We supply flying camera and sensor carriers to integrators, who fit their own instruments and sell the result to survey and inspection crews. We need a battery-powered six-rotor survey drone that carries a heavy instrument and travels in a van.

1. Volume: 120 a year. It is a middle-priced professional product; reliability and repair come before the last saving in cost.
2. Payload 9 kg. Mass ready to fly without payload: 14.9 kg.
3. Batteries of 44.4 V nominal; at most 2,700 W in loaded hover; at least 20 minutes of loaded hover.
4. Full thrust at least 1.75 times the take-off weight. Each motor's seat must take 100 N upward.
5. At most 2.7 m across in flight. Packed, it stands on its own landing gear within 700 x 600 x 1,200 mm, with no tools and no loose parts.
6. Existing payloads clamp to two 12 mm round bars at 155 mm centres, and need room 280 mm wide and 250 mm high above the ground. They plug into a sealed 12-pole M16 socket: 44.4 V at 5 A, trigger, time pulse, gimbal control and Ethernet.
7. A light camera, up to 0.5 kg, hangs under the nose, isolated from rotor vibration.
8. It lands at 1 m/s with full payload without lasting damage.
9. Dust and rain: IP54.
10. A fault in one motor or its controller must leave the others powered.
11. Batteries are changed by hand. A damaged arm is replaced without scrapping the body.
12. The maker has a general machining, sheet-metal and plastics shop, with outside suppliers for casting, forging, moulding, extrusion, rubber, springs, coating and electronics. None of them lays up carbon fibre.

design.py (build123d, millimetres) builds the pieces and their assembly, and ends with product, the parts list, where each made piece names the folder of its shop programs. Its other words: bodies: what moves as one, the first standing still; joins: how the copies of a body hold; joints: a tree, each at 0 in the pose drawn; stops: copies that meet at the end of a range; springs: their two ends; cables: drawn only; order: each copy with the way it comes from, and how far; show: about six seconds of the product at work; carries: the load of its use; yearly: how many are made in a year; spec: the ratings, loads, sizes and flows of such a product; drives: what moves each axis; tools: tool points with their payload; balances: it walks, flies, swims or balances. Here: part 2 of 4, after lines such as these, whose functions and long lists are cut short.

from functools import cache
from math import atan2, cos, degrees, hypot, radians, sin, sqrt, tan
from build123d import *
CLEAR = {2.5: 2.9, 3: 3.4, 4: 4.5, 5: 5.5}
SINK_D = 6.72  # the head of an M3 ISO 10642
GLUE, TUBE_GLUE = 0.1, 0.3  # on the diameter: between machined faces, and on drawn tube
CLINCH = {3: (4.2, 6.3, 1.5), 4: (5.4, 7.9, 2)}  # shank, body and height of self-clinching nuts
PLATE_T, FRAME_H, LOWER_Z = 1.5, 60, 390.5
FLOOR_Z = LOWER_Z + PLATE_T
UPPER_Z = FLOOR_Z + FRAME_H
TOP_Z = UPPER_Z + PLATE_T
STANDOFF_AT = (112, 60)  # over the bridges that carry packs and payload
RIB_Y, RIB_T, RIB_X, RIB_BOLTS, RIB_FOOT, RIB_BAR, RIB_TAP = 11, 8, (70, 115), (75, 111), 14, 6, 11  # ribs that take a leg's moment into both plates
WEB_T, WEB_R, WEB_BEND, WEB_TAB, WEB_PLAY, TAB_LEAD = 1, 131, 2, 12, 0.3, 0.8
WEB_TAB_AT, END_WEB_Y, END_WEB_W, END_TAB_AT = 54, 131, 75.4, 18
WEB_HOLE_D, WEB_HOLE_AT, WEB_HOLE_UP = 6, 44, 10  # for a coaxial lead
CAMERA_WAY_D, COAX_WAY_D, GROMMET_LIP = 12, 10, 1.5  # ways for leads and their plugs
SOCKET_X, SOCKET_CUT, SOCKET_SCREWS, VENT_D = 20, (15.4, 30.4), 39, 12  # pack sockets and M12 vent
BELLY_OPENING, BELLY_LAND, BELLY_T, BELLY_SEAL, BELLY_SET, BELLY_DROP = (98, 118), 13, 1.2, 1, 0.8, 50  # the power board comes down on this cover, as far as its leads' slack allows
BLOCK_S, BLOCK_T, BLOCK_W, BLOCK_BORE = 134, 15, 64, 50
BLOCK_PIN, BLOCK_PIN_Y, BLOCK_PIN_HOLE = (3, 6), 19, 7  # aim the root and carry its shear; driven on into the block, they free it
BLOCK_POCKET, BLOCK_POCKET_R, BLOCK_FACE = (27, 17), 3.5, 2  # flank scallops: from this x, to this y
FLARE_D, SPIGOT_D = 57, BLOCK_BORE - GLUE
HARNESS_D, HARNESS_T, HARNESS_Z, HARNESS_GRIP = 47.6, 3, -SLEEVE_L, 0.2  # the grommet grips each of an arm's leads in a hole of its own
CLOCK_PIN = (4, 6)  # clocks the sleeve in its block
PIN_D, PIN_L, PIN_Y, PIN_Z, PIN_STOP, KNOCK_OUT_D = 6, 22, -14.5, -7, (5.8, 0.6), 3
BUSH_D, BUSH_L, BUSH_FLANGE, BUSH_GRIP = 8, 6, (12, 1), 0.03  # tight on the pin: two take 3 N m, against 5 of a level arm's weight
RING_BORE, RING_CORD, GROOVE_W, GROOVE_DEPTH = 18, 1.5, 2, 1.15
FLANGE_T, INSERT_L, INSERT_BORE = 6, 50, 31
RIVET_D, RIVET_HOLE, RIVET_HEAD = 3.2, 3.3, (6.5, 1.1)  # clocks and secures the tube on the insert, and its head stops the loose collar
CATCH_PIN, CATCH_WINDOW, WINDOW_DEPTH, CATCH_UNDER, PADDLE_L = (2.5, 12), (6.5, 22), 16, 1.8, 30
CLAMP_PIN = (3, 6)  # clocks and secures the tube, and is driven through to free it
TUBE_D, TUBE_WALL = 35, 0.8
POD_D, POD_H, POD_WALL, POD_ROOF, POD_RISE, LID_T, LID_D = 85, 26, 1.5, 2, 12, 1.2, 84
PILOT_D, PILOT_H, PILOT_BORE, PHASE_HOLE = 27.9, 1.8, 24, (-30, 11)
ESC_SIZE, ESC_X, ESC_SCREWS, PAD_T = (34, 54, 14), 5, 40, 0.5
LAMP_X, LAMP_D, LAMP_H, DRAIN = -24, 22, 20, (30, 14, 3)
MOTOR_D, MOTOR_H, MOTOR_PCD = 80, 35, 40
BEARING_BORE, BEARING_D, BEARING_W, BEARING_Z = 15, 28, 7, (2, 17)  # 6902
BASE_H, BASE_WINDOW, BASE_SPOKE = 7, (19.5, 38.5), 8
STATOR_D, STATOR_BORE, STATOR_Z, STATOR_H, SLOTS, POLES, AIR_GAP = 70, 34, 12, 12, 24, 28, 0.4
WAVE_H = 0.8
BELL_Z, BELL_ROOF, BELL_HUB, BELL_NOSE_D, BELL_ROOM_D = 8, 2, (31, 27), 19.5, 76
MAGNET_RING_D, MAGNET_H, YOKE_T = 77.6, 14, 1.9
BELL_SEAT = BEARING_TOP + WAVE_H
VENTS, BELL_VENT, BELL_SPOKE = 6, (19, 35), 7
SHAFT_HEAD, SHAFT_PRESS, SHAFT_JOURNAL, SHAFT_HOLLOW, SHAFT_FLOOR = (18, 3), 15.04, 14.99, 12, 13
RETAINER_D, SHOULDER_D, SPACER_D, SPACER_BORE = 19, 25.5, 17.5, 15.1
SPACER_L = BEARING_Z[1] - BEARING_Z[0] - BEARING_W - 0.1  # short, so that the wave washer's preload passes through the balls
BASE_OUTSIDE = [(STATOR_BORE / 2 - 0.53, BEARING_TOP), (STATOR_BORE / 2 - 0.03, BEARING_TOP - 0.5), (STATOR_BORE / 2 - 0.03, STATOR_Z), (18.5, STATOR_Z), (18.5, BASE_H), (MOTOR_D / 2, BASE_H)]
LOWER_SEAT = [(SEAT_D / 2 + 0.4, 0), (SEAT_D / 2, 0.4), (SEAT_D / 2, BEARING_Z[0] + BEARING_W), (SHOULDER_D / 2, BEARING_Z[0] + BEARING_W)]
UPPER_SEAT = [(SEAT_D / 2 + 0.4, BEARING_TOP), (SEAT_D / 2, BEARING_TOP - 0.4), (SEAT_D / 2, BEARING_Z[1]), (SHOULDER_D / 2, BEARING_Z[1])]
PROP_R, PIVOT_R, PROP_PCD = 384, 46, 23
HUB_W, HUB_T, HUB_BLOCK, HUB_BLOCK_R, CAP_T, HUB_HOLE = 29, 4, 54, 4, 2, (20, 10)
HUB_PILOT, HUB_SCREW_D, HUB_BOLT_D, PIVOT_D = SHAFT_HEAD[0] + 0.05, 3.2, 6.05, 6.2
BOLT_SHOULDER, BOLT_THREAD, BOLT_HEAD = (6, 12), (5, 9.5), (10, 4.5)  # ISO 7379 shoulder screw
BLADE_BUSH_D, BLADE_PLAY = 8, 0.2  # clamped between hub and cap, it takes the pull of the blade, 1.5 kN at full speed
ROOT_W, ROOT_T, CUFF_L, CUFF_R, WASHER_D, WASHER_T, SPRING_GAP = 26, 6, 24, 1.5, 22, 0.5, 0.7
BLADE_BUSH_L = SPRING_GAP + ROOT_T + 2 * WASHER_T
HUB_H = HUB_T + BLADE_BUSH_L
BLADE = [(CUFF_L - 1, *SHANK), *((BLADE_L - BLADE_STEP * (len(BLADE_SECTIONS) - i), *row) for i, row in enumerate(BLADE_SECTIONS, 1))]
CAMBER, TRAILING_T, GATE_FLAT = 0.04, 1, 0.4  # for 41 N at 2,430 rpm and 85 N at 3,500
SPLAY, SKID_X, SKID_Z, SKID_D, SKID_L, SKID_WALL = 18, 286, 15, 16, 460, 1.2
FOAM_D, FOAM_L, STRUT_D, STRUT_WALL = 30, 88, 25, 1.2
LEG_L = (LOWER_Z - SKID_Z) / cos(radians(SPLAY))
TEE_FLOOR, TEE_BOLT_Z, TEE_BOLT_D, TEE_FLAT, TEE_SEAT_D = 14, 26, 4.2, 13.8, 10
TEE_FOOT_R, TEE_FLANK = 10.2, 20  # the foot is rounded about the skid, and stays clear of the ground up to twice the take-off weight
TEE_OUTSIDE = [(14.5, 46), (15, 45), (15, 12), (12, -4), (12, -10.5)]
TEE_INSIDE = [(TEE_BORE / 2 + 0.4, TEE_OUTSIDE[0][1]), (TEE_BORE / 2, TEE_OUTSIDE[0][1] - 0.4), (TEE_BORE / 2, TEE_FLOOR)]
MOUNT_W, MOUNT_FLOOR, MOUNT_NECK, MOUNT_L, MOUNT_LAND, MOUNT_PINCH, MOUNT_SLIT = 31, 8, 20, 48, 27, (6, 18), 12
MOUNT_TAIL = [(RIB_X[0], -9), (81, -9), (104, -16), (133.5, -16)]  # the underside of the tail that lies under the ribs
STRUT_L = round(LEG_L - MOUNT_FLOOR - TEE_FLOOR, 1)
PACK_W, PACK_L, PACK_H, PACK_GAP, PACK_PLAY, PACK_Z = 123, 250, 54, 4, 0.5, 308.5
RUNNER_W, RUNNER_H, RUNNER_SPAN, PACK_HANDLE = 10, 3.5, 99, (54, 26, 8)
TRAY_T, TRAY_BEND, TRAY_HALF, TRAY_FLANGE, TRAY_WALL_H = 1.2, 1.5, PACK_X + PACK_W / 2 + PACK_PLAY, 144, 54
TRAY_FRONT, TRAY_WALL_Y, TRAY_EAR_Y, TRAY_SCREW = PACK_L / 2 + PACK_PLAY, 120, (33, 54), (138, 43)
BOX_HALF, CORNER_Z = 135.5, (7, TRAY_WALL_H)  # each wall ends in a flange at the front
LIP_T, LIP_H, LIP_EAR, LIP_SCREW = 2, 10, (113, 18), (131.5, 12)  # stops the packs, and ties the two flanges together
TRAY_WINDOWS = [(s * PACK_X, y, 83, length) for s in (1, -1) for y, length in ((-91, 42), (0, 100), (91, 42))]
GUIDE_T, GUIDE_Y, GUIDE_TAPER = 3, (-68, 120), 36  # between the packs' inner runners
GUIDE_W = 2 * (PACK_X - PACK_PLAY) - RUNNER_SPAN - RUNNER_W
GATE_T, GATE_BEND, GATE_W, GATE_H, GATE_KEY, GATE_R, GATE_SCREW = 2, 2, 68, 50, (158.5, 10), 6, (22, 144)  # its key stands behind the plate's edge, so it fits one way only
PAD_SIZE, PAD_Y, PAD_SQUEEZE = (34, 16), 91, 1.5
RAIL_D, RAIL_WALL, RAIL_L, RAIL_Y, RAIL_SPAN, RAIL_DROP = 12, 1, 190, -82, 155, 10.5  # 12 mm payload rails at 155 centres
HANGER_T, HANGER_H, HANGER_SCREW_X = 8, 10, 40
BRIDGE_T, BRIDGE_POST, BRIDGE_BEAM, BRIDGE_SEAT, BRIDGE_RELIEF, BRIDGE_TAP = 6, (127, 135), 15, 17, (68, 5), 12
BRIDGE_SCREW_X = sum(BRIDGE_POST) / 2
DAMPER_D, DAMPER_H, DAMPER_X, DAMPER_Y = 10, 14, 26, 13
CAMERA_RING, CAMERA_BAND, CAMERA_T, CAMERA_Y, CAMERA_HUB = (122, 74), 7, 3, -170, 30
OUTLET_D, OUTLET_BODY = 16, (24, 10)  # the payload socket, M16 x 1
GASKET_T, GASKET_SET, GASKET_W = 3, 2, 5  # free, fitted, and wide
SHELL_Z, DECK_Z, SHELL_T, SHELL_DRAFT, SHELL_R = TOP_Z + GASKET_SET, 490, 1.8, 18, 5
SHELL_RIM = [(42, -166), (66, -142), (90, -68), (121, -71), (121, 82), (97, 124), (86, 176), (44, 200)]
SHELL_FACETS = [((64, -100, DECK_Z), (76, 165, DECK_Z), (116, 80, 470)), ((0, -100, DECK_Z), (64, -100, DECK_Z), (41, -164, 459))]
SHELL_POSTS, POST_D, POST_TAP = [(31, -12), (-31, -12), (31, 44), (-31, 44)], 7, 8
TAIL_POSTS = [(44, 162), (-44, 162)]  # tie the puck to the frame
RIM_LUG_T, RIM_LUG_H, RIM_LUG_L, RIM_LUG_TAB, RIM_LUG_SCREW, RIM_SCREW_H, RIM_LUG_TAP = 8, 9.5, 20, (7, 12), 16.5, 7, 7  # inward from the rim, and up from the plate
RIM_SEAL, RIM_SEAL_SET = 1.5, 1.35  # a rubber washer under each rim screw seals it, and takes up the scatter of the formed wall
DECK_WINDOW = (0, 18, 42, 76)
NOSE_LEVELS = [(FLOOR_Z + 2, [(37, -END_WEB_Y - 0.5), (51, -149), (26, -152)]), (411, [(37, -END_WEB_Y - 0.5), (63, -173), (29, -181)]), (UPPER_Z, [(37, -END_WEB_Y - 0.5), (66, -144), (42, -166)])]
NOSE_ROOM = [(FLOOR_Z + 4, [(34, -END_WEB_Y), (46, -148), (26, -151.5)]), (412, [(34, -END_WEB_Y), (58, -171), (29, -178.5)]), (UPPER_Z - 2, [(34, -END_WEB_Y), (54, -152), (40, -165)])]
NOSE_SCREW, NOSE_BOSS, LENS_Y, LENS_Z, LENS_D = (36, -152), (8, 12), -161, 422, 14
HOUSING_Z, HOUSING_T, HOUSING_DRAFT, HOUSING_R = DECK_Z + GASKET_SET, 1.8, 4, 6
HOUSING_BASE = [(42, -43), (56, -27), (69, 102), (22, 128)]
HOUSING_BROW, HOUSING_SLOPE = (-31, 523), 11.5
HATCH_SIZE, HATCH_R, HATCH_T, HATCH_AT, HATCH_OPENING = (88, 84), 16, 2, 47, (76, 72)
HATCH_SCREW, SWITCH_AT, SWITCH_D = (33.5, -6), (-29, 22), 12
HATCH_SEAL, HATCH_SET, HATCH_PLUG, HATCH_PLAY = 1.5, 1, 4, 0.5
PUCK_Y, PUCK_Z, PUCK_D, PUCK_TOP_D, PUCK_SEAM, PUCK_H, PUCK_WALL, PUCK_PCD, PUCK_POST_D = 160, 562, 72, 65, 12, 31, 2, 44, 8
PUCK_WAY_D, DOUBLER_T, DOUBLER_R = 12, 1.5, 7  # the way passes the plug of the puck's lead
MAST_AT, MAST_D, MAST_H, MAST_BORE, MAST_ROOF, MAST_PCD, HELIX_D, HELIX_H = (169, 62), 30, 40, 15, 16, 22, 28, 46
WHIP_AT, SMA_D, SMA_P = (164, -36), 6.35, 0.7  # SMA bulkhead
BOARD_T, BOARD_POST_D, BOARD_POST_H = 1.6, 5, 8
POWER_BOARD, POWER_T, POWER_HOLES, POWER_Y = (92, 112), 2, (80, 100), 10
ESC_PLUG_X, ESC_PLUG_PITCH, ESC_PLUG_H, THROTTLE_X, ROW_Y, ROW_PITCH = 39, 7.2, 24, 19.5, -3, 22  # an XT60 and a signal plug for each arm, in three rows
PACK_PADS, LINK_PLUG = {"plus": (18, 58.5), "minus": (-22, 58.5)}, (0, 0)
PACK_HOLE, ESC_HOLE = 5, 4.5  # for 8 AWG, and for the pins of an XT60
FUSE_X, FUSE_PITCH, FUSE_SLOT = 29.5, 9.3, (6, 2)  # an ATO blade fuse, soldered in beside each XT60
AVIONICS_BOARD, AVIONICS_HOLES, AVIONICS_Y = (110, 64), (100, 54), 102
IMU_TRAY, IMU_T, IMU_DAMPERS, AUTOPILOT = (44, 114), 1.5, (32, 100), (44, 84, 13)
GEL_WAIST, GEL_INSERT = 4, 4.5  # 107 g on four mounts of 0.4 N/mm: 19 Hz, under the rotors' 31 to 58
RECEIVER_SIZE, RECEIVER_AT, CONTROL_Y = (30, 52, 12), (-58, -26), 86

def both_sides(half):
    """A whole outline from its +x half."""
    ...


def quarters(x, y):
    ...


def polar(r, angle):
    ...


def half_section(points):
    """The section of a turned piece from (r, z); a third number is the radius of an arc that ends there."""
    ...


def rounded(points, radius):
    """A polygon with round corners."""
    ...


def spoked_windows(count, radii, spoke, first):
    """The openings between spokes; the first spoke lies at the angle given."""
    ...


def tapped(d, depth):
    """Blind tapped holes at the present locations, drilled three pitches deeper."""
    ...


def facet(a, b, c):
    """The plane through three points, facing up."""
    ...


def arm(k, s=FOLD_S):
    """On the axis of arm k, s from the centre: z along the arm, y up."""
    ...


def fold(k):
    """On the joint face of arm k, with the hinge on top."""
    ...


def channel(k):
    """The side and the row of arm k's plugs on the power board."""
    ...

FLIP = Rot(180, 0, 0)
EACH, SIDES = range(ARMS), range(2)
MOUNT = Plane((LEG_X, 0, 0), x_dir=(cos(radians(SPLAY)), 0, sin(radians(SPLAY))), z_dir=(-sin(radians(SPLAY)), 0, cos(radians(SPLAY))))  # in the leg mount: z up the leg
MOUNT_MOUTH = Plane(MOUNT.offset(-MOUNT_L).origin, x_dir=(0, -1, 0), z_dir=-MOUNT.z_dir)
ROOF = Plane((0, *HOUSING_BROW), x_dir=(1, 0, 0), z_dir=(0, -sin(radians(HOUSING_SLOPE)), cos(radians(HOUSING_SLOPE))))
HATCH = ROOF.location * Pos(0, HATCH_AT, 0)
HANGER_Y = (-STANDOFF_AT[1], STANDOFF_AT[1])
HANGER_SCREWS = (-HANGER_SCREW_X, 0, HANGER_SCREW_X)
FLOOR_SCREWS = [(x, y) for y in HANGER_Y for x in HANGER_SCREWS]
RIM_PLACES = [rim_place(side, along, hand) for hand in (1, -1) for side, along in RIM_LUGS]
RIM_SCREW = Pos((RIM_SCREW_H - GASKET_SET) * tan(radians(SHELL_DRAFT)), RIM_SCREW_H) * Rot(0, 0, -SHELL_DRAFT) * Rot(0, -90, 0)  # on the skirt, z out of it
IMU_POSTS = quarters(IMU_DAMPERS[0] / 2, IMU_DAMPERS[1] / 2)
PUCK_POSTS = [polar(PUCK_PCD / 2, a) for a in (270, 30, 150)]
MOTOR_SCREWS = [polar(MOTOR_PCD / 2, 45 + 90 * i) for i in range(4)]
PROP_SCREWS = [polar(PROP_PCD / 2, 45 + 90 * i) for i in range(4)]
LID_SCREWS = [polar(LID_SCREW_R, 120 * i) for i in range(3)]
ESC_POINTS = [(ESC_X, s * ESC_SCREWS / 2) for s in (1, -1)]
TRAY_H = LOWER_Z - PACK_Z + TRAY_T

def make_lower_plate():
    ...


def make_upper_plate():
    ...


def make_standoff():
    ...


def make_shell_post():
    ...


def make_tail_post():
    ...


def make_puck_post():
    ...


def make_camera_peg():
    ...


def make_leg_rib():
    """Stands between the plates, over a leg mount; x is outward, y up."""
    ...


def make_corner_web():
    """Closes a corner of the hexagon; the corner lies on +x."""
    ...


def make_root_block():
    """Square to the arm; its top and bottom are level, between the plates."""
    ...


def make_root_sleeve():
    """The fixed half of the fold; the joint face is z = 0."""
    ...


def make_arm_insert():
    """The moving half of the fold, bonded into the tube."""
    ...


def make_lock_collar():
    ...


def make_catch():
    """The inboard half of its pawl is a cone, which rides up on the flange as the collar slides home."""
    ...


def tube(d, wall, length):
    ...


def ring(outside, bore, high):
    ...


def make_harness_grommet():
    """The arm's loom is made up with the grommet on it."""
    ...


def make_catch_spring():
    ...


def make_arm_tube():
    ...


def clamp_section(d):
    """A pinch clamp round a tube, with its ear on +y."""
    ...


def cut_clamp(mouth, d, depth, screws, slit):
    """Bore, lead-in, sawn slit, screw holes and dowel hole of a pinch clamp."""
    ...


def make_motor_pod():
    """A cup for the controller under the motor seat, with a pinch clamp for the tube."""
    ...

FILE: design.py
def make_pod_lid():
    with BuildPart() as lid:
        Cylinder(LID_D / 2, LID_T, align=(Align.CENTER, Align.CENTER, Align.MIN))
        with Locations(*LID_SCREWS, *ESC_POINTS):
            Hole(CLEAR[3] / 2)
        with Locations((LAMP_X, 0)):
            Hole(4.2)
        with Locations(DRAIN[:2]):
            Hole(DRAIN[2] / 2)
    return lid.part


# ---------------------------------------------------------------- motor and propeller

def make_motor_base():
    with BuildPart() as base:
        revolve(half_section([*BASE_OUTSIDE, (MOTOR_D / 2, 0), *LOWER_SEAT, *reversed(UPPER_SEAT)]), Axis.Z)
        extrude(spoked_windows(4, BASE_WINDOW, BASE_SPOKE, 45), BASE_H, mode=Mode.SUBTRACT)
        with Locations(*MOTOR_SCREWS):
            Hole(2, BASE_H)
    return base.part


BELL_OUTSIDE = [(MOTOR_D / 2 - 2, MOTOR_H), (MOTOR_D / 2, MOTOR_H - 2), (MOTOR_D / 2, BELL_Z)]
BELL_INSIDE = [(MAGNET_RING_D / 2 + 0.35, BELL_Z), (MAGNET_RING_D / 2 + 0.05, BELL_Z + 0.3), (MAGNET_RING_D / 2 + 0.05, BELL_SEAT), (BEARING_BORE / 2, BELL_SEAT)]


def make_motor_bell():
    with BuildPart() as bell:
        revolve(half_section([*BELL_OUTSIDE, *BELL_INSIDE, (BEARING_BORE / 2, MOTOR_H - 0.5), (BEARING_BORE / 2 + 0.5, MOTOR_H)]), Axis.Z)
        for island, floor in ((BELL_NOSE_D, BELL_HUB[1]), (BELL_HUB[0], MOTOR_H - BELL_ROOF)):
            with BuildSketch(Plane.XY.offset(BELL_SEAT)):
                Circle(BELL_ROOM_D / 2)
                Circle(island / 2, mode=Mode.SUBTRACT)
            extrude(amount=floor - BELL_SEAT, mode=Mode.SUBTRACT)
        extrude(Plane.XY.offset(MOTOR_H) * spoked_windows(VENTS, BELL_VENT, BELL_SPOKE, 30), -BELL_ROOF, mode=Mode.SUBTRACT)
        with Locations(*PROP_SCREWS):
            Hole(1.5)
    return bell.part


SHAFT_OUTSIDE = [(SHAFT_JOURNAL / 2 - 0.4, BEARING_Z[0]), (SHAFT_JOURNAL / 2, BEARING_Z[0] + 0.4), (SHAFT_JOURNAL / 2, BELL_SEAT), (SHAFT_PRESS / 2, BELL_SEAT + 1), (SHAFT_PRESS / 2, MOTOR_H), (SHAFT_HEAD[0] / 2, MOTOR_H)]


def make_motor_shaft():
    """Its head carries the thrust and centres the propeller."""
    top = MOTOR_H + SHAFT_HEAD[1]
    with BuildPart() as shaft:
        revolve(half_section([(0, BEARING_Z[0]), *SHAFT_OUTSIDE, (SHAFT_HEAD[0] / 2, top - 0.5), (SHAFT_HEAD[0] / 2 - 0.5, top),
                              (SHAFT_HOLLOW / 2, top), (SHAFT_HOLLOW / 2, SHAFT_FLOOR), (0, SHAFT_FLOOR - SHAFT_HOLLOW / 2 / tan(radians(70)))]), Axis.Z)
        Hole(2.5)
    return shaft.part


def make_bearing_spacer():
    return ring(SPACER_D, SPACER_BORE, SPACER_L)


def make_shaft_retainer():
    return ring(RETAINER_D, CLEAR[5], BEARING_Z[0])


def hub_plan():
    with BuildSketch() as plan:
        SlotCenterToCenter(2 * PIVOT_R, HUB_W)
    return plan.sketch


def hub_block():
    with BuildSketch() as block:
        RectangleRounded(HUB_BLOCK, HUB_W, HUB_BLOCK_R)
    return block.sketch


def make_hub():
    with BuildPart() as hub:
        extrude(hub_plan(), HUB_T)
        extrude(hub_block(), HUB_H)
        Hole(HUB_PILOT / 2)
        with Locations(*PROP_SCREWS):
            Hole(HUB_SCREW_D / 2)
        with GridLocations(2 * HUB_HOLE[0], 1, 2, 1):
            Hole(HUB_HOLE[1] / 2)
        with GridLocations(2 * PIVOT_R, 1, 2, 1):
            Hole(HUB_BOLT_D / 2)
    return hub.part


def make_hub_cap():
    with BuildPart() as cap:
        extrude(hub_plan(), CAP_T)
        Hole(SHAFT_HOLLOW / 2)
        with Locations(*PROP_SCREWS):
            Hole(CLEAR[3] / 2)
        with GridLocations(2 * PIVOT_R, 1, 2, 1):
            Hole(PIVOT_D / 2)
    return cap.part


def chord_point(row, u, lift=0.0):
    """u = 0 at the leading edge, 1 at the trailing edge; lift is along z, from the mean line."""
    x, lead, trail, angle = row[:4]
    y = lead + (trail - lead) * u
    return Vector(x, y, y * tan(radians(angle)) + 4 * CAMBER * (lead - trail) * u * (1 - u) * min(angle / 6, 1) + lift)


def aerofoil(row):
    """A four-digit section with a blunt trailing edge, filled out toward the shank."""
    steps, (thickness, full) = (0.008, 0.04, 0.12, 0.25, 0.42, 0.62, 0.82, 1), row[4:]
    wing = [5 * (thickness - 0.3 * TRAILING_T) * (0.2969 * sqrt(u) - 0.126 * u - 0.3516 * u**2 + 0.2843 * u**3 - 0.1036 * u**4) + TRAILING_T / 2 * u for u in steps]
    oval = [thickness / 2 * sqrt(1 - abs(1.93 * u - 1) ** 3) for u in steps]
    half = [a + full * (b - a) for a, b in zip(wing, oval)]
    upper, lower = ([chord_point(row, u, side * h) for u, h in zip(steps, half)] for side in (1, -1))
    points = [*reversed(upper), chord_point(row, 0), *lower]
    marks = [*(-sqrt(u) for u in reversed(steps)), 0, *(sqrt(u) for u in steps)]
    return Face(Wire([Edge.make_spline(points, parameters=marks), Edge.make_line(points[-1], points[0])]))


@cache
def make_blade_ccw():
    """x along the span from the pivot; the leading edge is +y."""
    sections = [aerofoil(row) for row in BLADE]
    with BuildPart() as blade:
        with BuildSketch() as cuff:
            Circle(ROOT_W / 2)
            Rectangle(CUFF_L, ROOT_W, align=(Align.MIN, Align.CENTER))
        extrude(amount=ROOT_T / 2, both=True, taper=1)
        fillet([e for end in (0, -1) for e in blade.edges().group_by(Axis.Z)[end]], CUFF_R)
        loft(sections)
        split(bisect_by=Plane.YZ.offset(GATE_FLAT - ROOT_W / 2), keep=Keep.TOP)
        Hole((BLADE_BUSH_D + BLADE_PLAY) / 2)
    return blade.part


def make_blade_bush():
    return ring(BLADE_BUSH_D, HUB_BOLT_D, BLADE_BUSH_L)


def make_blade_cw():
    with BuildPart() as blade:
        add(make_blade_ccw())
        mirror(about=Plane.XZ, mode=Mode.REPLACE)
    return blade.part


# ---------------------------------------------------------------- landing gear

def mount_point(across, down):
    p = MOUNT.from_local_coords((across, 0, -down))
    return p.X, p.Z


def mount_side():
    """The leg mount's bracket seen from the front, in (x, z) under the lower plate."""
    half = MOUNT_W / 2
    land = mount_point(-MOUNT_LAND, MOUNT_NECK)
    with BuildSketch() as side:
        with BuildLine():
            Polyline(land, mount_point(half, MOUNT_NECK), mount_point(half, half * tan(radians(SPLAY))), (MOUNT_TAIL[0][0], 0), MOUNT_TAIL[0])
            FilletPolyline(*MOUNT_TAIL, land, radius=5.5)
        make_face()
    return side.sketch


MOUNT_BOLTS = [(x, s * RIB_Y) for x in RIB_BOLTS for s in (1, -1)]


def make_leg_mount():
    """A bracket under the root block and the ribs, with a pinch clamp for the strut."""
    with BuildPart() as mount:
        extrude(Plane.XZ * mount_side(), MOUNT_W / 2, both=True)
        extrude(MOUNT_MOUTH * clamp_section(STRUT_D), MOUNT_NECK - MOUNT_L)
        cut_clamp(MOUNT_MOUTH, STRUT_D, MOUNT_L - MOUNT_FLOOR, MOUNT_PINCH, MOUNT_SLIT)
        with Locations(*MOUNT_BOLTS):
            Hole(CLEAR[4] / 2)
    return mount.part


STRUT_BOLT_Z, STRUT_PIN_Z = TEE_BOLT_Z - TEE_FLOOR, LEG_L - MOUNT_L + MOUNT_PINCH[1] - TEE_FLOOR


def make_leg_strut():
    with BuildPart() as strut:
        add(tube(STRUT_D, STRUT_WALL, STRUT_L))
        with Locations(Pos(0, 0, STRUT_BOLT_Z) * Rot(90, 0, 0)):
            Hole(TEE_BOLT_D / 2, STRUT_D)
        with Locations(Pos(STRUT_D / 2, 0, STRUT_PIN_Z) * Rot(0, 90, 0)):
            Hole(CLAMP_PIN[0] / 2 + 0.05, 3)
    return strut.part


def tee_foot(length):
    """In (x, z): the top of a flank, and where it meets the round of the foot."""
    low = Vector(polar(TEE_FOOT_R, -TEE_FLANK))
    return [tuple(p)[:2] for p in (low + Vector(polar(length, 90 - TEE_FLANK)), low)]


def make_skid_tee():
    high, low = tee_foot(60)
    with BuildPart() as tee:
        revolve(half_section([(0, TEE_FLOOR), *reversed(TEE_INSIDE), *TEE_OUTSIDE, (0, TEE_OUTSIDE[-1][1])]), Axis.Z)
        with BuildSketch(Plane.XZ):
            Circle(TEE_FOOT_R)
            Polygon(*both_sides([low, high]), align=None)
        extrude(amount=STRUT_D, both=True, mode=Mode.INTERSECT)
        with Locations(Rot(90, 0, 0)):
            Hole((SKID_D + TUBE_GLUE) / 2, STRUT_D)
        with Locations(Pos(0, 0, TEE_BOLT_Z) * Rot(90, 0, 0)):
            Hole(TEE_BOLT_D / 2, STRUT_D)
        with Locations(*[Pos(0, s * TEE_FLAT, TEE_BOLT_Z) * Rot(-90 * s, 0, 0) for s in (1, -1)]):
            Cylinder(TEE_SEAT_D / 2, 5, align=(Align.CENTER, Align.CENTER, Align.MIN), mode=Mode.SUBTRACT)
        with Locations((0, 0, TEE_FLOOR)):
            Hole(1.5, TEE_FLOOR)
    return tee.part


def make_skid():
    with BuildPart() as skid:
        add(tube(SKID_D, SKID_WALL, SKID_L))
        with Locations(Pos(0, SKID_D / 2, SKID_L / 2) * Rot(90, 0, 0)):
            Hole(1.6, 3)
    return skid.part


def make_skid_sleeve():
    return ring(FOAM_D, SKID_D, FOAM_L)  # square ends


# ---------------------------------------------------------------- under the frame

def tray_wall():
    """A side wall in (y, z), from the tray's underside; its ears rise between the leg mount and the bridges."""
    with BuildSketch() as wall:
        half = [(TRAY_WALL_Y, 0), (TRAY_WALL_Y, TRAY_WALL_H), (TRAY_EAR_Y[1], TRAY_WALL_H), (TRAY_EAR_Y[1], TRAY_H), (TRAY_EAR_Y[0], TRAY_H), (TRAY_EAR_Y[0], TRAY_H - 12), (MOUNT_W / 2, TRAY_WALL_H)]
        Polygon(*both_sides(half), align=None)
    return wall.sketch


def wall_windows():
    with BuildSketch() as windows:
        with Locations((0, TRAY_WALL_H / 2 + 2)):
            with GridLocations(76, 1, 3, 1):
                RectangleRounded(66, 34, 8)
    return windows.sketch


def make_battery_lip():
    """Its lower edge is level with the tray's underside."""
    with BuildPart() as lip:
        with BuildSketch():
            add(rounded(both_sides([(BOX_HALF, 0), (BOX_HALF, LIP_EAR[1]), LIP_EAR, (LIP_EAR[0], LIP_H)]), 3))
        extrude(amount=LIP_T)
        with Locations(*quarters(*LIP_SCREW)[:2]):
            Hole(CLEAR[3] / 2)
    return lip.part


def bent_strip(points, thickness=TRAY_T, bend=TRAY_BEND):
    """The section of bent sheet, from its middle line."""
    with BuildSketch() as strip:
        with BuildLine():
            FilletPolyline(*points, radius=bend + thickness / 2)
            offset(amount=thickness / 2, kind=Kind.INTERSECTION)
        make_face()
    return strip.sketch


def make_battery_tray():
    m = TRAY_T / 2
    half = [(TRAY_HALF + m, m), (TRAY_HALF + m, TRAY_H - m), (TRAY_FLANGE + 5, TRAY_H - m)]
    with BuildPart() as corner:
        extrude(Plane.XY.offset(CORNER_Z[0]) * bent_strip([(TRAY_HALF + m, 2 - TRAY_WALL_Y), (TRAY_HALF + m, m - TRAY_FRONT), (TRAY_FLANGE, m - TRAY_FRONT)]), CORNER_Z[1] - CORNER_Z[0], dir=(0, 0, 1))
        split(bisect_by=Plane.YZ.offset(BOX_HALF), keep=Keep.BOTTOM)
        with Locations(Pos(LIP_SCREW[0], -TRAY_FRONT, LIP_SCREW[1]) * Rot(90, 0, 0)):
            Hole(CLEAR[3] / 2, 2 * TRAY_T)
        mirror(about=Plane.YZ)
    with BuildPart() as tray:
        extrude(Plane.XZ * bent_strip([*((-x, z) for x, z in reversed(half)), *half]), TRAY_WALL_Y, both=True)
        extrude(Plane.YZ * tray_wall(), TRAY_FLANGE, both=True, mode=Mode.INTERSECT)
        extrude(Plane.YZ * wall_windows(), TRAY_FLANGE, both=True, mode=Mode.SUBTRACT)
        add(corner.part)
        with BuildSketch():
            for x, y, width, length in TRAY_WINDOWS:
                with Locations((x, y)):
                    RectangleRounded(width, length, 8)
        extrude(amount=TRAY_T, mode=Mode.SUBTRACT)
        with Locations(*FLOOR_SCREWS):
            Hole(CLEAR[3] / 2, TRAY_T)
        with Locations(*[(x, y, TRAY_H) for x, y in quarters(*TRAY_SCREW)]):
            Hole(CLEAR[4] / 2, TRAY_T)
    return tray.part


def make_pack_guide():
    """Its point steers a pack that starts too far inboard."""
    with BuildPart() as guide:
        with BuildSketch():
            add(rounded(both_sides([(GUIDE_W / 2, GUIDE_Y[0]), (GUIDE_W / 2, GUIDE_Y[1] - GUIDE_TAPER), (1, GUIDE_Y[1])]), 0.8))
        extrude(amount=GUIDE_T)
        with Locations(*[(0, y, GUIDE_T) for y in HANGER_Y]):
            CounterSinkHole(CLEAR[3] / 2, SINK_D / 2, counter_sink_angle=90)
    return guide.part


def make_battery_gate():
    """Hangs behind the packs on two thumb screws; its origin is on the lower plate's underside."""
    m, (key_y, key_h) = GATE_T / 2, GATE_KEY
    with BuildPart() as gate:
        extrude(Plane.YZ * bent_strip([(TRAY_FRONT + m, -2 * GATE_H), (TRAY_FRONT + m, -m), (key_y + m, -m), (key_y + m, 2 * key_h)], GATE_T, GATE_BEND), GATE_W / 2, both=True)
        split(bisect_by=Plane.XY.offset(-GATE_H), keep=Keep.TOP)
        split(bisect_by=Plane.XY.offset(key_h), keep=Keep.BOTTOM)
        fillet([e for end in (0, -1) for e in gate.edges().group_by(Axis.Z)[end].filter_by(Axis.Y)], GATE_R)
        with Locations(*quarters(*GATE_SCREW)[:2]):
            Hole(CLEAR[4] / 2, GATE_T)
    return gate.part


PAD_H = LOWER_Z - PACK_Z - PACK_H + PAD_SQUEEZE


def make_pack_pad():
    with BuildPart() as pad:
        with BuildSketch():
            RectangleRounded(PAD_SIZE[0], PAD_H, 3)
        extrude(amount=PAD_SIZE[1])
    return pad.part


BRIDGE_H, BRIDGE_BOLT_D = TRAY_H, 4.2


def make_pack_bridge():
    """Stands on a hanger, at y = 0, astride the packs; its beam passes under the belly cover."""
    (inner, outer), (relief_x, relief), bolt_x = BRIDGE_POST, BRIDGE_RELIEF, STANDOFF_AT[0]
    top, seat = BRIDGE_H, BRIDGE_H - BRIDGE_SEAT
    with BuildPart() as bridge:
        with BuildSketch() as side:
            Polygon(*both_sides([(relief_x, top - relief), (relief_x + 2 * relief, top), (outer - 12, top), (outer, top - 16), (outer, 0), (inner, 0),
                                 (inner, seat - 7), (inner - 7, seat), (bolt_x - 8, seat), (relief_x, top - BRIDGE_BEAM)]), align=None)
            fillet([v for v in side.vertices() if v.Y > 0], 3)
        extrude(amount=BRIDGE_T)
        with Locations(*[Pos(s * bolt_x, top, BRIDGE_T / 2) * Rot(90, 0, 0) for s in (1, -1)]):
            Hole(BRIDGE_BOLT_D / 2, BRIDGE_SEAT + 1)
        with Locations(*[Pos(s * BRIDGE_SCREW_X, 0, BRIDGE_T / 2) * Rot(90, 0, 0) for s in (1, -1)]):
            tapped(3, BRIDGE_TAP)
    return bridge.part


def make_rail_hanger():
    """A beam under the tray; its top edge is y = 0."""
    with BuildPart() as hanger:
        with BuildSketch() as side:
            Rectangle(2 * BRIDGE_POST[1], HANGER_H, align=(Align.CENTER, Align.MAX))
            with Locations((RAIL_SPAN / 2, -RAIL_DROP), (-RAIL_SPAN / 2, -RAIL_DROP)):
                Circle(RAIL_DROP - 0.1)
            fillet([v for v in side.vertices() if abs(v.Y + HANGER_H) < 0.01 and abs(v.X) < BRIDGE_POST[0]], 3)
        extrude(amount=HANGER_T)
        with Locations((RAIL_SPAN / 2, -RAIL_DROP), (-RAIL_SPAN / 2, -RAIL_DROP)):
            Hole((RAIL_D + TUBE_GLUE) / 2)
        with Locations(*[Pos(x, 0, HANGER_T / 2) * Rot(90, 0, 0) for x in HANGER_SCREWS]):
            Hole(1.5, HANGER_H + 1)
        with Locations(*[Pos(s * BRIDGE_SCREW_X, 0, HANGER_T / 2) * Rot(90, 0, 0) for s in (1, -1)]):
            Hole(CLEAR[3] / 2, HANGER_H + 1)
    return hanger.part


def make_payload_rail():
    return tube(RAIL_D, RAIL_WALL, RAIL_L)


def make_camera_ring():
    with BuildPart() as ring:
        with BuildSketch() as plan:
            with BuildLine():
                a, b = CAMERA_RING[0] / 2, CAMERA_RING[1] / 2
                ThreePointArc((a + 6, 0), (0, b), (-a - 6, 0))
                ThreePointArc((-a - 6, 0), (0, -b), (a + 6, 0))
            make_face()
            fillet(plan.vertices(), 22)
            offset(amount=-CAMERA_BAND, mode=Mode.SUBTRACT)
            with GridLocations(2 * DAMPER_X, 1, 2, 1):
                Rectangle(DAMPER_D, CAMERA_RING[1] - 2 * CAMERA_BAND - 4)
            Rectangle(2 * DAMPER_X, DAMPER_D)
            Circle(CAMERA_HUB / 2)
        extrude(amount=CAMERA_T)
        with Locations(*quarters(DAMPER_X, DAMPER_Y)):
            Hole(CLEAR[3] / 2)
        with GridLocations(2 * DAMPER_X, 1, 2, 1):
            Hole(CLEAR[4] / 2)
        Hole(OUTLET_D / 2 + 0.1)
    return ring.part


def make_antenna_mast():
    with BuildPart() as mast:
        Cylinder(MAST_D / 2, MAST_H, align=(Align.CENTER, Align.CENTER, Align.MIN))
        chamfer(mast.edges().sort_by(Axis.Z)[-1], 1)
        Hole(MAST_BORE / 2, MAST_H - MAST_ROOF)
        Hole(4)
        with GridLocations(1, MAST_PCD, 1, 2):
            Hole(1.1, 10)
    return mast.part


# ---------------------------------------------------------------- covers

@cache
def shell_form(inset):
    """The faceted body of the shell, inset from its outer face; an inset body runs on under the rim."""
    foot = SHELL_Z - inset / sin(radians(SHELL_DRAFT))
    with BuildPart() as form:
        with BuildSketch(Plane.XY.offset(foot)):
            Polygon(*both_sides(SHELL_RIM), align=None)
        extrude(amount=DECK_Z - inset - foot, taper=SHELL_DRAFT)
        for corners in SHELL_FACETS:
            for s in (1, -1):
                split(bisect_by=facet(*[(s * x, y, z) for x, y, z in corners]).offset(-inset), keep=Keep.BOTTOM)
        fillet([e for e in form.edges() if e.center().Z > foot + 0.1], SHELL_R - inset)
    return form.part


DECK_HOLES = [*SHELL_POSTS, *TAIL_POSTS, *((x, PUCK_Y + y) for x, y in PUCK_POSTS)]


def make_shell():
    with BuildPart() as shell:
        add(shell_form(0))
        add(shell_form(SHELL_T), mode=Mode.SUBTRACT)
        with BuildSketch(Plane.XY.offset(DECK_Z)):
            with Locations(DECK_WINDOW[:2]):
                RectangleRounded(*DECK_WINDOW[2:], 8)
        extrude(amount=-2 * SHELL_T, mode=Mode.SUBTRACT)
        with Locations(*[(x, y, DECK_Z) for x, y in DECK_HOLES]):
            Hole(CLEAR[3] / 2)
        with Locations((0, PUCK_Y, DECK_Z)):
            Hole(PUCK_WAY_D / 2)
        with Locations(*[place * RIM_SCREW for place in RIM_PLACES]):
            Hole(CLEAR[3] / 2, 2 * SHELL_T)
    return shell.part


def make_rim_lug():
    """Stands inside the gasket, on a tab, and leans out against the shell's skirt; x is inward from the rim, y up."""
    skirt = lambda y: (SHELL_T / cos(radians(SHELL_DRAFT)) + (y - GASKET_SET) * tan(radians(SHELL_DRAFT)), y)
    heel_x, chin = GASKET_W, GASKET_T + 0.2
    with BuildPart() as lug:
        with BuildSketch():
            Polygon((heel_x, 0), (RIM_LUG_L, 0), (RIM_LUG_L, RIM_LUG_H), skirt(RIM_LUG_H), skirt(chin), (heel_x, chin), align=None)
            with Locations((RIM_LUG_TAB[0], 0)):
                Rectangle(RIM_LUG_TAB[1] - RIM_LUG_TAB[0], PLATE_T - 0.2, align=(Align.MIN, Align.MAX))
        extrude(amount=RIM_LUG_T)
        with Locations(Pos(RIM_LUG_SCREW, 0, RIM_LUG_T / 2) * Rot(90, 0, 0)):
            Hole(1.5)
        with Locations(Pos(0, 0, RIM_LUG_T / 2) * RIM_SCREW * Pos(0, 0, -SHELL_T)):
            tapped(3, RIM_LUG_TAP)
    return lug.part


def make_shell_gasket():
    with BuildPart() as seal:
        with BuildSketch():
            Polygon(*both_sides(SHELL_RIM), align=None)
            offset(amount=0.5)
            offset(amount=-GASKET_W, mode=Mode.SUBTRACT)
        extrude(amount=GASKET_T)
    return seal.part


def housing_well():
    """The opening in the housing's floor, over the autopilot and round the control receiver."""
    with BuildSketch() as well:
        with Locations(DECK_WINDOW[:2]):
            RectangleRounded(DECK_WINDOW[2] + 4, DECK_WINDOW[3] + 20, 8)
        with Locations((0, CONTROL_Y - 3)):
            RectangleRounded(RECEIVER_SIZE[1] + 12, RECEIVER_SIZE[0] + 14, 4)
    return well.sketch


def make_housing_gasket():
    with BuildPart() as seal:
        with BuildSketch():
            Polygon(*both_sides(HOUSING_BASE), align=None)
            offset(amount=0.5)
            offset(amount=-GASKET_W, mode=Mode.SUBTRACT)
        extrude(amount=GASKET_T)
    return seal.part


def nose_form(levels):
    with BuildPart() as form:
        for z, half in levels:
            with BuildSketch(Plane.XY.offset(z)):
                add(rounded(both_sides(half), 3))
        loft(ruled=True)
    return form.part


def make_nose_cap():
    """Fills the nose between the two front sleeves, and holds the pilot's camera."""
    with BuildPart() as room:
        add(nose_form(NOSE_ROOM))
        with Locations(*[(x, y, UPPER_Z) for x, y in quarters(*NOSE_SCREW)[:2]]):
            Hole(NOSE_BOSS[0] / 2, NOSE_BOSS[1])
        with Locations(Pos(0, LENS_Y, LENS_Z) * Rot(90, 0, 0)):
            Cylinder(LENS_D / 2 + 2.5, 30, align=(Align.CENTER, Align.CENTER, Align.MIN), mode=Mode.SUBTRACT)
    with BuildPart() as cap:
        add(nose_form(NOSE_LEVELS))
        add(room.part, mode=Mode.SUBTRACT)
        for k in (4, 5):
            with Locations(arm(k, BLOCK_S)):
                Cone(FLARE_D / 2 + 1, 24.5, 60, align=(Align.CENTER, Align.CENTER, Align.MIN), mode=Mode.SUBTRACT)
                Box(BLOCK_W + 1, 2 * FRAME_H, BLOCK_T, align=(Align.CENTER, Align.CENTER, Align.MAX), mode=Mode.SUBTRACT)
        with Locations(Pos(0, -END_WEB_Y, LENS_Z) * Rot(90, 0, 0)):
            Hole(LENS_D / 2 + 0.1, 60)
        with Locations(*[(x, y, UPPER_Z) for x, y in quarters(*NOSE_SCREW)[:2]]):
            Hole(1.15, 9)
    return cap.part

def housing_form(inset):
    brow = facet((0, HOUSING_BASE[0][1], HOUSING_Z + 3), (9, HOUSING_BASE[0][1], HOUSING_Z + 3), (0, *HOUSING_BROW))
    with BuildPart() as form:
        with BuildSketch(Plane.XY.offset(HOUSING_Z)):
            Polygon(*both_sides(HOUSING_BASE), align=None)
            if inset:
                offset(amount=-inset, kind=Kind.INTERSECTION)
        extrude(amount=70, taper=HOUSING_DRAFT)
        split(bisect_by=ROOF.offset(-inset), keep=Keep.BOTTOM)
        split(bisect_by=brow.offset(-inset), keep=Keep.BOTTOM)
        fillet([e for e in form.edges() if e.center().Z > HOUSING_Z + 6], HOUSING_R - inset - 2)
    return form.part


def hatch_lugs(play=0.0):
    with BuildSketch() as lugs:
        with Locations(*[(s * (HATCH_SCREW[0] + 2), HATCH_SCREW[1]) for s in (1, -1)]):
            SlotOverall(13 + 2 * play, 9 + 2 * play)
    return lugs.sketch


def make_housing():
    """Covers the control receiver; the hatch opens on the autopilot and on the four screws."""
    with BuildPart() as floor:
        add(housing_form(1))
        split(bisect_by=Plane.XY.offset(HOUSING_Z + HOUSING_T), keep=Keep.BOTTOM)
        extrude(Plane.XY.offset(HOUSING_Z) * housing_well(), HOUSING_T, mode=Mode.SUBTRACT)
    with BuildPart() as housing:
        add(housing_form(0))
        add(housing_form(HOUSING_T), mode=Mode.SUBTRACT)
        add(floor.part)
        with BuildSketch(Plane(HATCH)):
            RectangleRounded(*HATCH_OPENING, 10)
        extrude(amount=-2 * HOUSING_T, mode=Mode.SUBTRACT)
        extrude(Plane(HATCH) * hatch_lugs(), -7)
        with Locations(*[HATCH * Pos(*p) for p in quarters(*HATCH_SCREW)[:2]]):
            Hole(2, 8)  # M3 heat-set inserts
        with Locations(*[(x, y, HOUSING_Z) for x, y in SHELL_POSTS]):
            Hole(CLEAR[3] / 2, HOUSING_T)
    return housing.part


def make_hatch():
    """Its plug locates and stiffens it; two bosses set the squeeze of its gasket. The roof is z = 0."""
    with BuildPart() as hatch:
        with BuildSketch(Plane.XY.offset(HATCH_SET)):
            RectangleRounded(*HATCH_SIZE, HATCH_R)
        extrude(amount=HATCH_T)
        chamfer(hatch.edges().group_by(Axis.Z)[-1], 1)
        with BuildSketch(Plane.XY.offset(HATCH_SET)):
            RectangleRounded(*(size - 2 * HATCH_PLAY for size in HATCH_OPENING), 10)
            add(hatch_lugs(HATCH_PLAY), mode=Mode.SUBTRACT)
        extrude(amount=-HATCH_SET - HATCH_PLUG)
        with Locations(*quarters(*HATCH_SCREW)[:2]):
            Cylinder(3.5, HATCH_SET, align=(Align.CENTER, Align.CENTER, Align.MIN))
            Hole(CLEAR[3] / 2)
        with Locations(SWITCH_AT):
            Hole(SWITCH_D / 2 + 0.2)
    return hatch.part


def make_hatch_gasket():
    with BuildPart() as seal:
        with BuildSketch():
            RectangleRounded(*(size - 2 for size in HATCH_SIZE), HATCH_R - 1)
            RectangleRounded(*(size + 2 for size in HATCH_OPENING), 11, mode=Mode.SUBTRACT)
        extrude(amount=HATCH_SEAL)
    return seal.part


def make_puck_doubler():
    """Under the deck, it takes the puck's posts to the tail posts."""
    tails = [(x, y - PUCK_Y) for x, y in TAIL_POSTS]
    with BuildPart() as doubler:
        with BuildSketch():
            Polygon(PUCK_POSTS[0], tails[0], *PUCK_POSTS[1:], tails[1], align=None)
            offset(amount=DOUBLER_R)
        extrude(amount=DOUBLER_T)
        with Locations(*PUCK_POSTS, *tails):
            Hole(CLEAR[3] / 2)
        Hole(PUCK_WAY_D / 2 + GROMMET_LIP + 0.5)
    return doubler.part


def make_puck_base():
    r, inner = PUCK_D / 2, PUCK_D / 2 - 2 * PUCK_WALL
    with BuildPart() as base:
        revolve(half_section([(0, 0), (r - 4, 0), (r, 5), (r, PUCK_SEAM), (r - PUCK_WALL - 0.5, PUCK_SEAM), (r - PUCK_WALL - 0.9, PUCK_SEAM + 3), (inner - 0.5, PUCK_SEAM + 3), (inner - 0.5, 3), (0, 3)]), Axis.Z)
        with Locations(*PUCK_POSTS):
            Hole(CLEAR[3] / 2)
        Hole(PUCK_WAY_D / 2)
    return base.part


def make_puck_dome():
    with BuildPart() as dome:
        Cone(PUCK_D / 2 - 0.3, PUCK_TOP_D / 2 + 0.5, PUCK_H - PUCK_SEAM, align=(Align.CENTER, Align.CENTER, Align.MIN))
        fillet(dome.edges().sort_by(Axis.Z)[-1], 3)
        offset(amount=-PUCK_WALL, openings=dome.faces().sort_by(Axis.Z)[0])
    return dome.part


def make_imu_tray():
    with BuildPart() as tray:
        with BuildSketch():
            RectangleRounded(*IMU_TRAY, 6)
        extrude(amount=IMU_T)
        with Locations(*IMU_POSTS):
            Hole(CLEAR[3] / 2)
    return tray.part


def board(size, thickness, holes):
    with BuildPart() as laminate:
        with BuildSketch():
            RectangleRounded(*size, 4)
        extrude(amount=thickness)
        with GridLocations(*holes, 2, 2):
            Hole(1.6)
    return laminate.part


def make_power_board():
    with BuildPart() as laminate:
        add(board(POWER_BOARD, POWER_T, POWER_HOLES))
        with Locations((0, -POWER_Y)):
            with Locations(*PACK_PADS.values()):
                Hole(PACK_HOLE / 2)
            with Locations(*[(side * ESC_PLUG_X, y) for side, y in map(channel, EACH)]):
                with GridLocations(1, ESC_PLUG_PITCH, 1, 2):
                    Hole(ESC_HOLE / 2)
        with BuildSketch():
            with Locations(*[(side * FUSE_X, y - POWER_Y) for side, y in map(channel, EACH)]):
                with GridLocations(1, FUSE_PITCH, 1, 2):
                    SlotOverall(*FUSE_SLOT, rotation=90)
        extrude(amount=POWER_T, mode=Mode.SUBTRACT)
    return laminate.part


def make_avionics_board():
    return board(AVIONICS_BOARD, BOARD_T, AVIONICS_HOLES)


# ---------------------------------------------------------------- bought parts

def revolved(points):
    with BuildPart() as part:
        revolve(half_section(points), Axis.Z)
    return part.part


@cache
def screw(d, length, cap=False):
    """ISO 7380 button head, or ISO 4762 cap head."""
    key = {3: (2, 2.5), 4: (2.5, 3), 5: (3, 4)}[d][cap]
    head = [(0.75 * d + 0.5, 0), (0.75 * d + 0.5, 0.9 * d), (0.75 * d + 0.25, d)] if cap else [(0.95 * d, 0), (0.95 * d, 0.08 * d), (0.74 * d, 0.36 * d), (0.42 * d, 0.55 * d)]
    with BuildPart() as part:
        revolve(half_section([(0, -length), (0.39 * d, -length), (d / 2, 0.12 * d - length), (d / 2, 0), *head, (0, head[-1][1])]), Axis.Z)
        with BuildSketch(Plane.XY.offset(head[-1][1])):
            RegularPolygon(key / 2, 6, major_radius=False)
        extrude(amount=-0.35 * d, mode=Mode.SUBTRACT)
    return part.part


def countersunk_screw(length):
    """M3 ISO 10642."""
    with BuildPart() as part:
        revolve(half_section([(0, -length), (1.2, -length), (1.5, 0.3 - length), (1.5, 1.5 - SINK_D / 2), (SINK_D / 2, 0), (0, 0)]), Axis.Z)
        with BuildSketch():
            RegularPolygon(1, 6, major_radius=False)
        extrude(amount=-1.3, mode=Mode.SUBTRACT)
    return part.part


def shoulder_screw():
    (d, length), (m, tail), (head, high) = BOLT_SHOULDER, BOLT_THREAD, BOLT_HEAD
    with BuildPart() as part:
        revolve(half_section([(0, -length - tail), (m / 2 - 0.5, -length - tail), (m / 2, 0.5 - length - tail), (m / 2, -length), (d / 2 - 0.01, -length), (d / 2 - 0.01, 0),
                              (head / 2, 0), (head / 2, high - 0.5), (head / 2 - 0.5, high), (0, high)]), Axis.Z)
        with BuildSketch(Plane.XY.offset(high)):
            RegularPolygon(1.5, 6, major_radius=False)
        extrude(amount=-2.5, mode=Mode.SUBTRACT)
    return part.part


def blind_rivet():
    """As set, through tube and insert."""
    r, grip, (head, high) = RIVET_HOLE / 2, (TUBE_D - INSERT_BORE) / 2 + 0.15, RIVET_HEAD
    return revolved([(0, -grip - 2.5), (r, -grip - 2.5), (r + 0.6, -grip - 1), (r + 0.6, -grip), (r, -grip), (r, 0), (head / 2, 0), (head / 2, 0.5), (r, high), (0, high)])


def tapping_screw():
    return revolved([(0, -9.5), (0.3, -9.5), (1.45, -7.2), (1.45, 0), (2.75, 0), (2.75, 1.4), (1.8, 2.4), (0, 2.4)])


def thumb_screw():
    return revolved([(0, -6), (2, -6), (2, 0), (4, 0), (4, 6), (8, 6), (8, 9.5), (0, 9.5)])


def nut(d, flats, high, collar=0.0):
    with BuildPart() as part:
        with BuildSketch():
            RegularPolygon(flats / 2, 6, major_radius=False)
        extrude(amount=high)
        if collar:
            Cylinder(0.47 * flats, high + collar, align=(Align.CENTER, Align.CENTER, Align.MIN))
        Hole(d / 2)
    return part.part


def dowel(d, length):
    return revolved([(0, 0), (0.4 * d, 0), (d / 2, 0.1 * d), (d / 2, length - 0.1 * d), (0.4 * d, length), (0, length)])


def spring_pin(d, length):
    return dowel(d + 0.04, length)  # solid, and nearly as fitted


def clinch_nut(d):
    shank, body, high = CLINCH[d]
    return revolved([(d / 2, -0.9), (shank / 2, -0.9), (shank / 2, 0), (body / 2, 0), (body / 2, high), (d / 2, high)])


def hinge_bush():
    r, seat, flange = (PIN_D + 0.01 - BUSH_GRIP) / 2, BUSH_D / 2 + 0.02, BUSH_FLANGE[0] / 2
    return revolved([(r, 0), (flange, 0), (flange, -BUSH_FLANGE[1]), (seat, -BUSH_FLANGE[1]), (seat, -BUSH_L), (r, -BUSH_L)])


def grommet(hole, wall, bore):
    """For a wall that stands on z = 0."""
    r, lip = hole / 2, hole / 2 + GROMMET_LIP
    return revolved([(bore / 2, -GROMMET_LIP), (lip - 0.5, -GROMMET_LIP), (lip, 0), (r, 0), (r, wall), (lip, wall), (lip - 0.5, wall + GROMMET_LIP), (bore / 2, wall + GROMMET_LIP)])


def stator():
    """Laminated core with a coil on each tooth."""
    r = STATOR_D / 2
    with BuildPart() as part:
        with BuildSketch(Plane.XY.offset(STATOR_Z)):
            Circle(r)
            Circle(r - 1.2, mode=Mode.SUBTRACT)
            with PolarLocations(r, SLOTS, 180 / SLOTS):
                Rectangle(4, 2, mode=Mode.SUBTRACT)
            Circle(STATOR_BORE / 2 + 6.5)
            Circle(STATOR_BORE / 2, mode=Mode.SUBTRACT)
        extrude(amount=STATOR_H)
        with Locations((0, 0, STATOR_Z + STATOR_H / 2)):
            with PolarLocations(r - 6.5, SLOTS):
                Box(10.8, 5.6, STATOR_H + 6)
    return part.part


def magnet_ring():
    """Steel flux ring with its magnets."""
    with BuildPart() as part:
        with BuildSketch(Plane.XY.offset(BELL_SEAT - MAGNET_H)):
            Circle(MAGNET_RING_D / 2)
            Circle(MAGNET_RING_D / 2 - YOKE_T, mode=Mode.SUBTRACT)
            with PolarLocations(STATOR_D / 2 + AIR_GAP, POLES):
                Rectangle(2.2, 6.4, align=(Align.MIN, Align.CENTER))
        extrude(amount=MAGNET_H)
    return part.part


def case(size, radius=2.0, holes=(), through=False):
    """A cased unit that stands on z = 0, with M3 holes in its base or clearance holes through it."""
    with BuildPart() as part:
        with BuildSketch():
            RectangleRounded(*size[:2], radius)
        extrude(amount=size[2])
        if holes:
            with Locations(*holes):
                Hole(*((CLEAR[3] / 2, size[2]) if through else (1.5, 6)))
    return part.part


def lamp():
    r = LAMP_D / 2
    return revolved([(0, 7), (4, 7), (4, 0), (r, 0), (r, r - LAMP_H), (0, -LAMP_H, r)])


def pack():
    """It stands on two runners, and has a handle at its rear."""
    wide, reach, bar = PACK_HANDLE
    with BuildPart() as part:
        with Locations((0, 0, RUNNER_H)):
            Box(PACK_W, PACK_L, PACK_H - RUNNER_H, align=(Align.CENTER, Align.CENTER, Align.MIN))
        fillet(part.edges(), 2.5)
        with BuildSketch():
            with GridLocations(RUNNER_SPAN, 1, 2, 1):
                SlotOverall(PACK_L - 14, RUNNER_W, rotation=90)
        extrude(amount=RUNNER_H + 1)
        with BuildSketch(Plane.XY.offset(RUNNER_H + bar)):
            with Locations((0, PACK_L / 2)):
                RectangleRounded(wide, 2 * reach, bar + 2)
                RectangleRounded(wide - bar, 2 * reach - bar, bar - 2, mode=Mode.SUBTRACT)
        extrude(amount=bar)
    return part.part


PLUG_TONGUE = (SOCKET_CUT[0] - 3.4, SOCKET_CUT[1] - 3.4)


def pack_socket():
    """Its flange lies on z = 0, inside the web; the plug enters from -z."""
    with BuildPart() as part:
        Box(SOCKET_CUT[0] + 2, SOCKET_SCREWS + 7, 5, align=(Align.CENTER, Align.CENTER, Align.MIN))
        with Locations((0, 0, 4)):
            Box(SOCKET_CUT[0] - 0.4, SOCKET_CUT[1] - 0.4, 16)
        with Locations((0, 0, -4)):
            Box(*PLUG_TONGUE, 20, mode=Mode.SUBTRACT)
        with GridLocations(1, SOCKET_SCREWS, 1, 2):
            Hole(1.5)
    return part.part


def pack_plug():
    with BuildPart() as part:
        with Locations((0, 0, -4)):
            Box(*PLUG_TONGUE, 10, align=(Align.CENTER, Align.CENTER, Align.MIN))
            Box(SOCKET_CUT[0] - 0.4, SOCKET_CUT[1] - 0.4, 18, align=(Align.CENTER, Align.CENTER, Align.MAX))
    return part.part


def payload_socket():
    """Its back shell stands on z = 0; the plug enters from below."""
    r, (body, high) = OUTLET_D / 2, OUTLET_BODY
    return revolved([(0, -4), (r - 2, -4), (r - 2, -12), (r, -12), (r, 0), (body / 2, 0), (body / 2, high - 3), (body / 2 - 3, high, -3), (0, high)])


def stud_part(d, stud, body):
    """A round unit that stands on z = 0, on a threaded stud."""
    return revolved([(0, -stud), (d / 2, -stud), (d / 2, 0), *body])


def damper():
    r = DAMPER_D / 2
    return revolved([(0, 5.5), (1.5, 5.5), (1.5, 0), (r, 0), (r, 2), (r, DAMPER_H - 2, 12), (r, DAMPER_H), (1.5, DAMPER_H), (1.5, DAMPER_H - 5.5), (0, DAMPER_H - 5.5)])


def gel_mount():
    r, waist, cup = DAMPER_D / 2, GEL_WAIST / 2, GEL_INSERT + 0.5
    lower = [(0, GEL_INSERT), (1.5, GEL_INSERT), (1.5, 0), (r, 0), (r, 2), (waist + 1, cup), (waist, cup + 0.5)]
    return revolved([*lower, *((x, DAMPER_H - z) for x, z in reversed(lower))])


def pilot_camera():
    """Looks along +z; its shoulder is z = 0."""
    with BuildPart() as part:
        Box(19, 19, 9, align=(Align.CENTER, Align.CENTER, Align.MAX))
        Cylinder(LENS_D / 2, 17, align=(Align.CENTER, Align.CENTER, Align.MIN))
        with Locations((0, 0, 17)):
            Hole(4.5, 1)
    return part.part


# ---------------------------------------------------------------- assembly

def upright(points, z):
    return [Pos(x, y, z) for x, y in points]


def hanging(points, z):
    return [Pos(x, y, z) * FLIP for x, y in points]


def on_each(place, locations):
    return [place(k) * at for k in EACH for at in locations]


def end_wall(s):
    """The outer face of the front (1) or rear (-1) web, z pointing in, y up."""
    return Pos(0, -s * END_WEB_Y, FLOOR_Z + FRAME_H / 2) * Rot(0, 0, 90 + 90 * s) * Rot(90, 0, 0)


LID_Z = -POD_H - LID_T
HANGER_Z = PACK_Z - TRAY_T
IMU_Z = TOP_Z + DAMPER_H
BELLY_Z = LOWER_Z - BELLY_SET
POWER_Z, AVIONICS_Z = BELLY_Z + BOARD_POST_H, TOP_Z + BOARD_POST_H
PUCK_FEET = [(x, PUCK_Y + y) for x, y in PUCK_POSTS]
SOCKETS = [end_wall(-1) * Pos(s * SOCKET_X, 0, WEB_T) for s in (1, -1)]
BLADE_SEAT = HUB_T + SPRING_GAP + WASHER_T
LIP_SEATS = [Pos(x, -TRAY_FRONT - LIP_T, HANGER_Z + z) * Rot(90, 0, 0) for x, z in quarters(*LIP_SCREW)[:2]]
CW, CCW = EACH[::2], EACH[1::2]

if __name__ == "__main__":
    root_block, root_sleeve, arm_insert, lock_collar, catch, arm_tube = make_root_block(), make_root_sleeve(), make_arm_insert(), make_lock_collar(), make_catch(), make_arm_tube()
    motor_pod, pod_lid, motor_base, motor_bell, motor_shaft = make_motor_pod(), make_pod_lid(), make_motor_base(), make_motor_bell(), make_motor_shaft()
    spacer, retainer, catch_spring, hub, hub_cap, blade_cw, blade_ccw = make_bearing_spacer(), make_shaft_retainer(), make_catch_spring(), make_hub(), make_hub_cap(), make_blade_cw(), make_blade_ccw()
    standoff, shell_post, puck_post, camera_peg, corner_web, mast = make_standoff(), make_shell_post(), make_puck_post(), make_camera_peg(), make_corner_web(), make_antenna_mast()
    leg_mount, leg_strut, skid_tee, skid, skid_sleeve = make_leg_mount(), make_leg_strut(), make_skid_tee(), make_skid(), make_skid_sleeve()
    pack_pad, rail_hanger, payload_rail, harness_grommet = make_pack_pad(), make_rail_hanger(), make_payload_rail(), make_harness_grommet()
    web_grommet, plate_grommet, payload_grommet, phase_grommet = grommet(WEB_HOLE_D, WEB_T, 2), grommet(COAX_WAY_D, PLATE_T, 2), grommet(COAX_WAY_D, PLATE_T, 3), grommet(PHASE_HOLE[1], POD_ROOF, 7.5)
    blade_bush, housing_spacer, seal_washer, rim_washer = make_blade_bush(), ring(7, 3.2, GASKET_SET), ring(7, 3.2, 0.5), ring(7, 2.8, RIM_SEAL)
    leg_rib, pack_bridge, rim_lug, tail_post = make_leg_rib(), make_pack_bridge(), make_rim_lug(), make_tail_post()
    blade_bolt, blade_spring, rivet, gel, guide_screw, block_pin = shoulder_screw(), ring(20, 8.4, SPRING_GAP), blind_rivet(), gel_mount(), countersunk_screw(10), spring_pin(*BLOCK_PIN)
    wound_stator, magnets, bush, beacon, bobbin, battery, socket, plug = stator(), magnet_ring(), hinge_bush(), lamp(), damper(), pack(), pack_socket(), pack_plug()
    inner_ring, outer_ring = ring(19.2, BEARING_BORE, BEARING_W), ring(BEARING_D, 19.6, BEARING_W)  # 6902-2RS, without balls and rubber seals
    wave_washer, blade_washer, board_post = ring(19, 15.3, WAVE_H), ring(WASHER_D, BLADE_BUSH_D + BLADE_PLAY, WASHER_T), nut(3, BOARD_POST_D, BOARD_POST_H)  # wave washers are drawn flat
    esc, thermal_pad = case(ESC_SIZE, holes=[(0, y) for _, y in ESC_POINTS]), case((ESC_SIZE[0], ESC_SIZE[1], PAD_T), holes=[(0, y) for _, y in ESC_POINTS], through=True)
    hinge_pin, catch_pin, clock_pin, clamp_pin, o_ring = dowel(PIN_D + 0.01, PIN_L), spring_pin(*CATCH_PIN), spring_pin(*CLOCK_PIN), spring_pin(*CLAMP_PIN), Torus((RING_BORE + RING_CORD) / 2, RING_CORD / 2)
    lock_nut_3, lock_nut_4, lock_nut_5, lamp_nut, sma_nut, tapper, thumb = nut(3, 5.5, 2.4, 1.6), nut(4, 7, 3.2, 1.8), nut(5, 8, 4.7, 1.5), nut(8, 13, 4), nut(SMA_D, 8, 2), tapping_screw(), thumb_screw()
    clinch_3, clinch_4 = clinch_nut(3), clinch_nut(4)
    whip = stud_part(SMA_D, 7, [(6.5, 0), (6.5, 88), (3.6, 110), (2.8, 198), (0, 201, -3)])
    helix = stud_part(8, MAST_ROOF, [(HELIX_D / 2, 0), (HELIX_D / 2, HELIX_H - 4), (HELIX_D / 2 - 4, HELIX_H, -4), (0, HELIX_H)])
    brass_insert = revolved([(1.5, -4), (2, -4), (2, 0), (1.5, 0)])
    assembly = Compound(children=[
        Pos(0, 0, LOWER_Z) * make_lower_plate(),  # Lower plate-1
        Pos(0, 0, UPPER_Z) * make_upper_plate(),  # Upper plate-1
        *[arm(k, BLOCK_S) * root_block for k in EACH],  # Root block
        *[fold(k) * root_sleeve for k in EACH],  # Root sleeve
        *[arm(k, BLOCK_S) * Pos(-BLOCK_POCKET[0], 0, -BLOCK_T / 2) * Rot(0, 90, 0) * clock_pin for k in EACH],  # Sleeve dowel
        *[arm(k) * Pos(0, 0, HARNESS_Z) * harness_grommet for k in EACH],  # Harness grommet
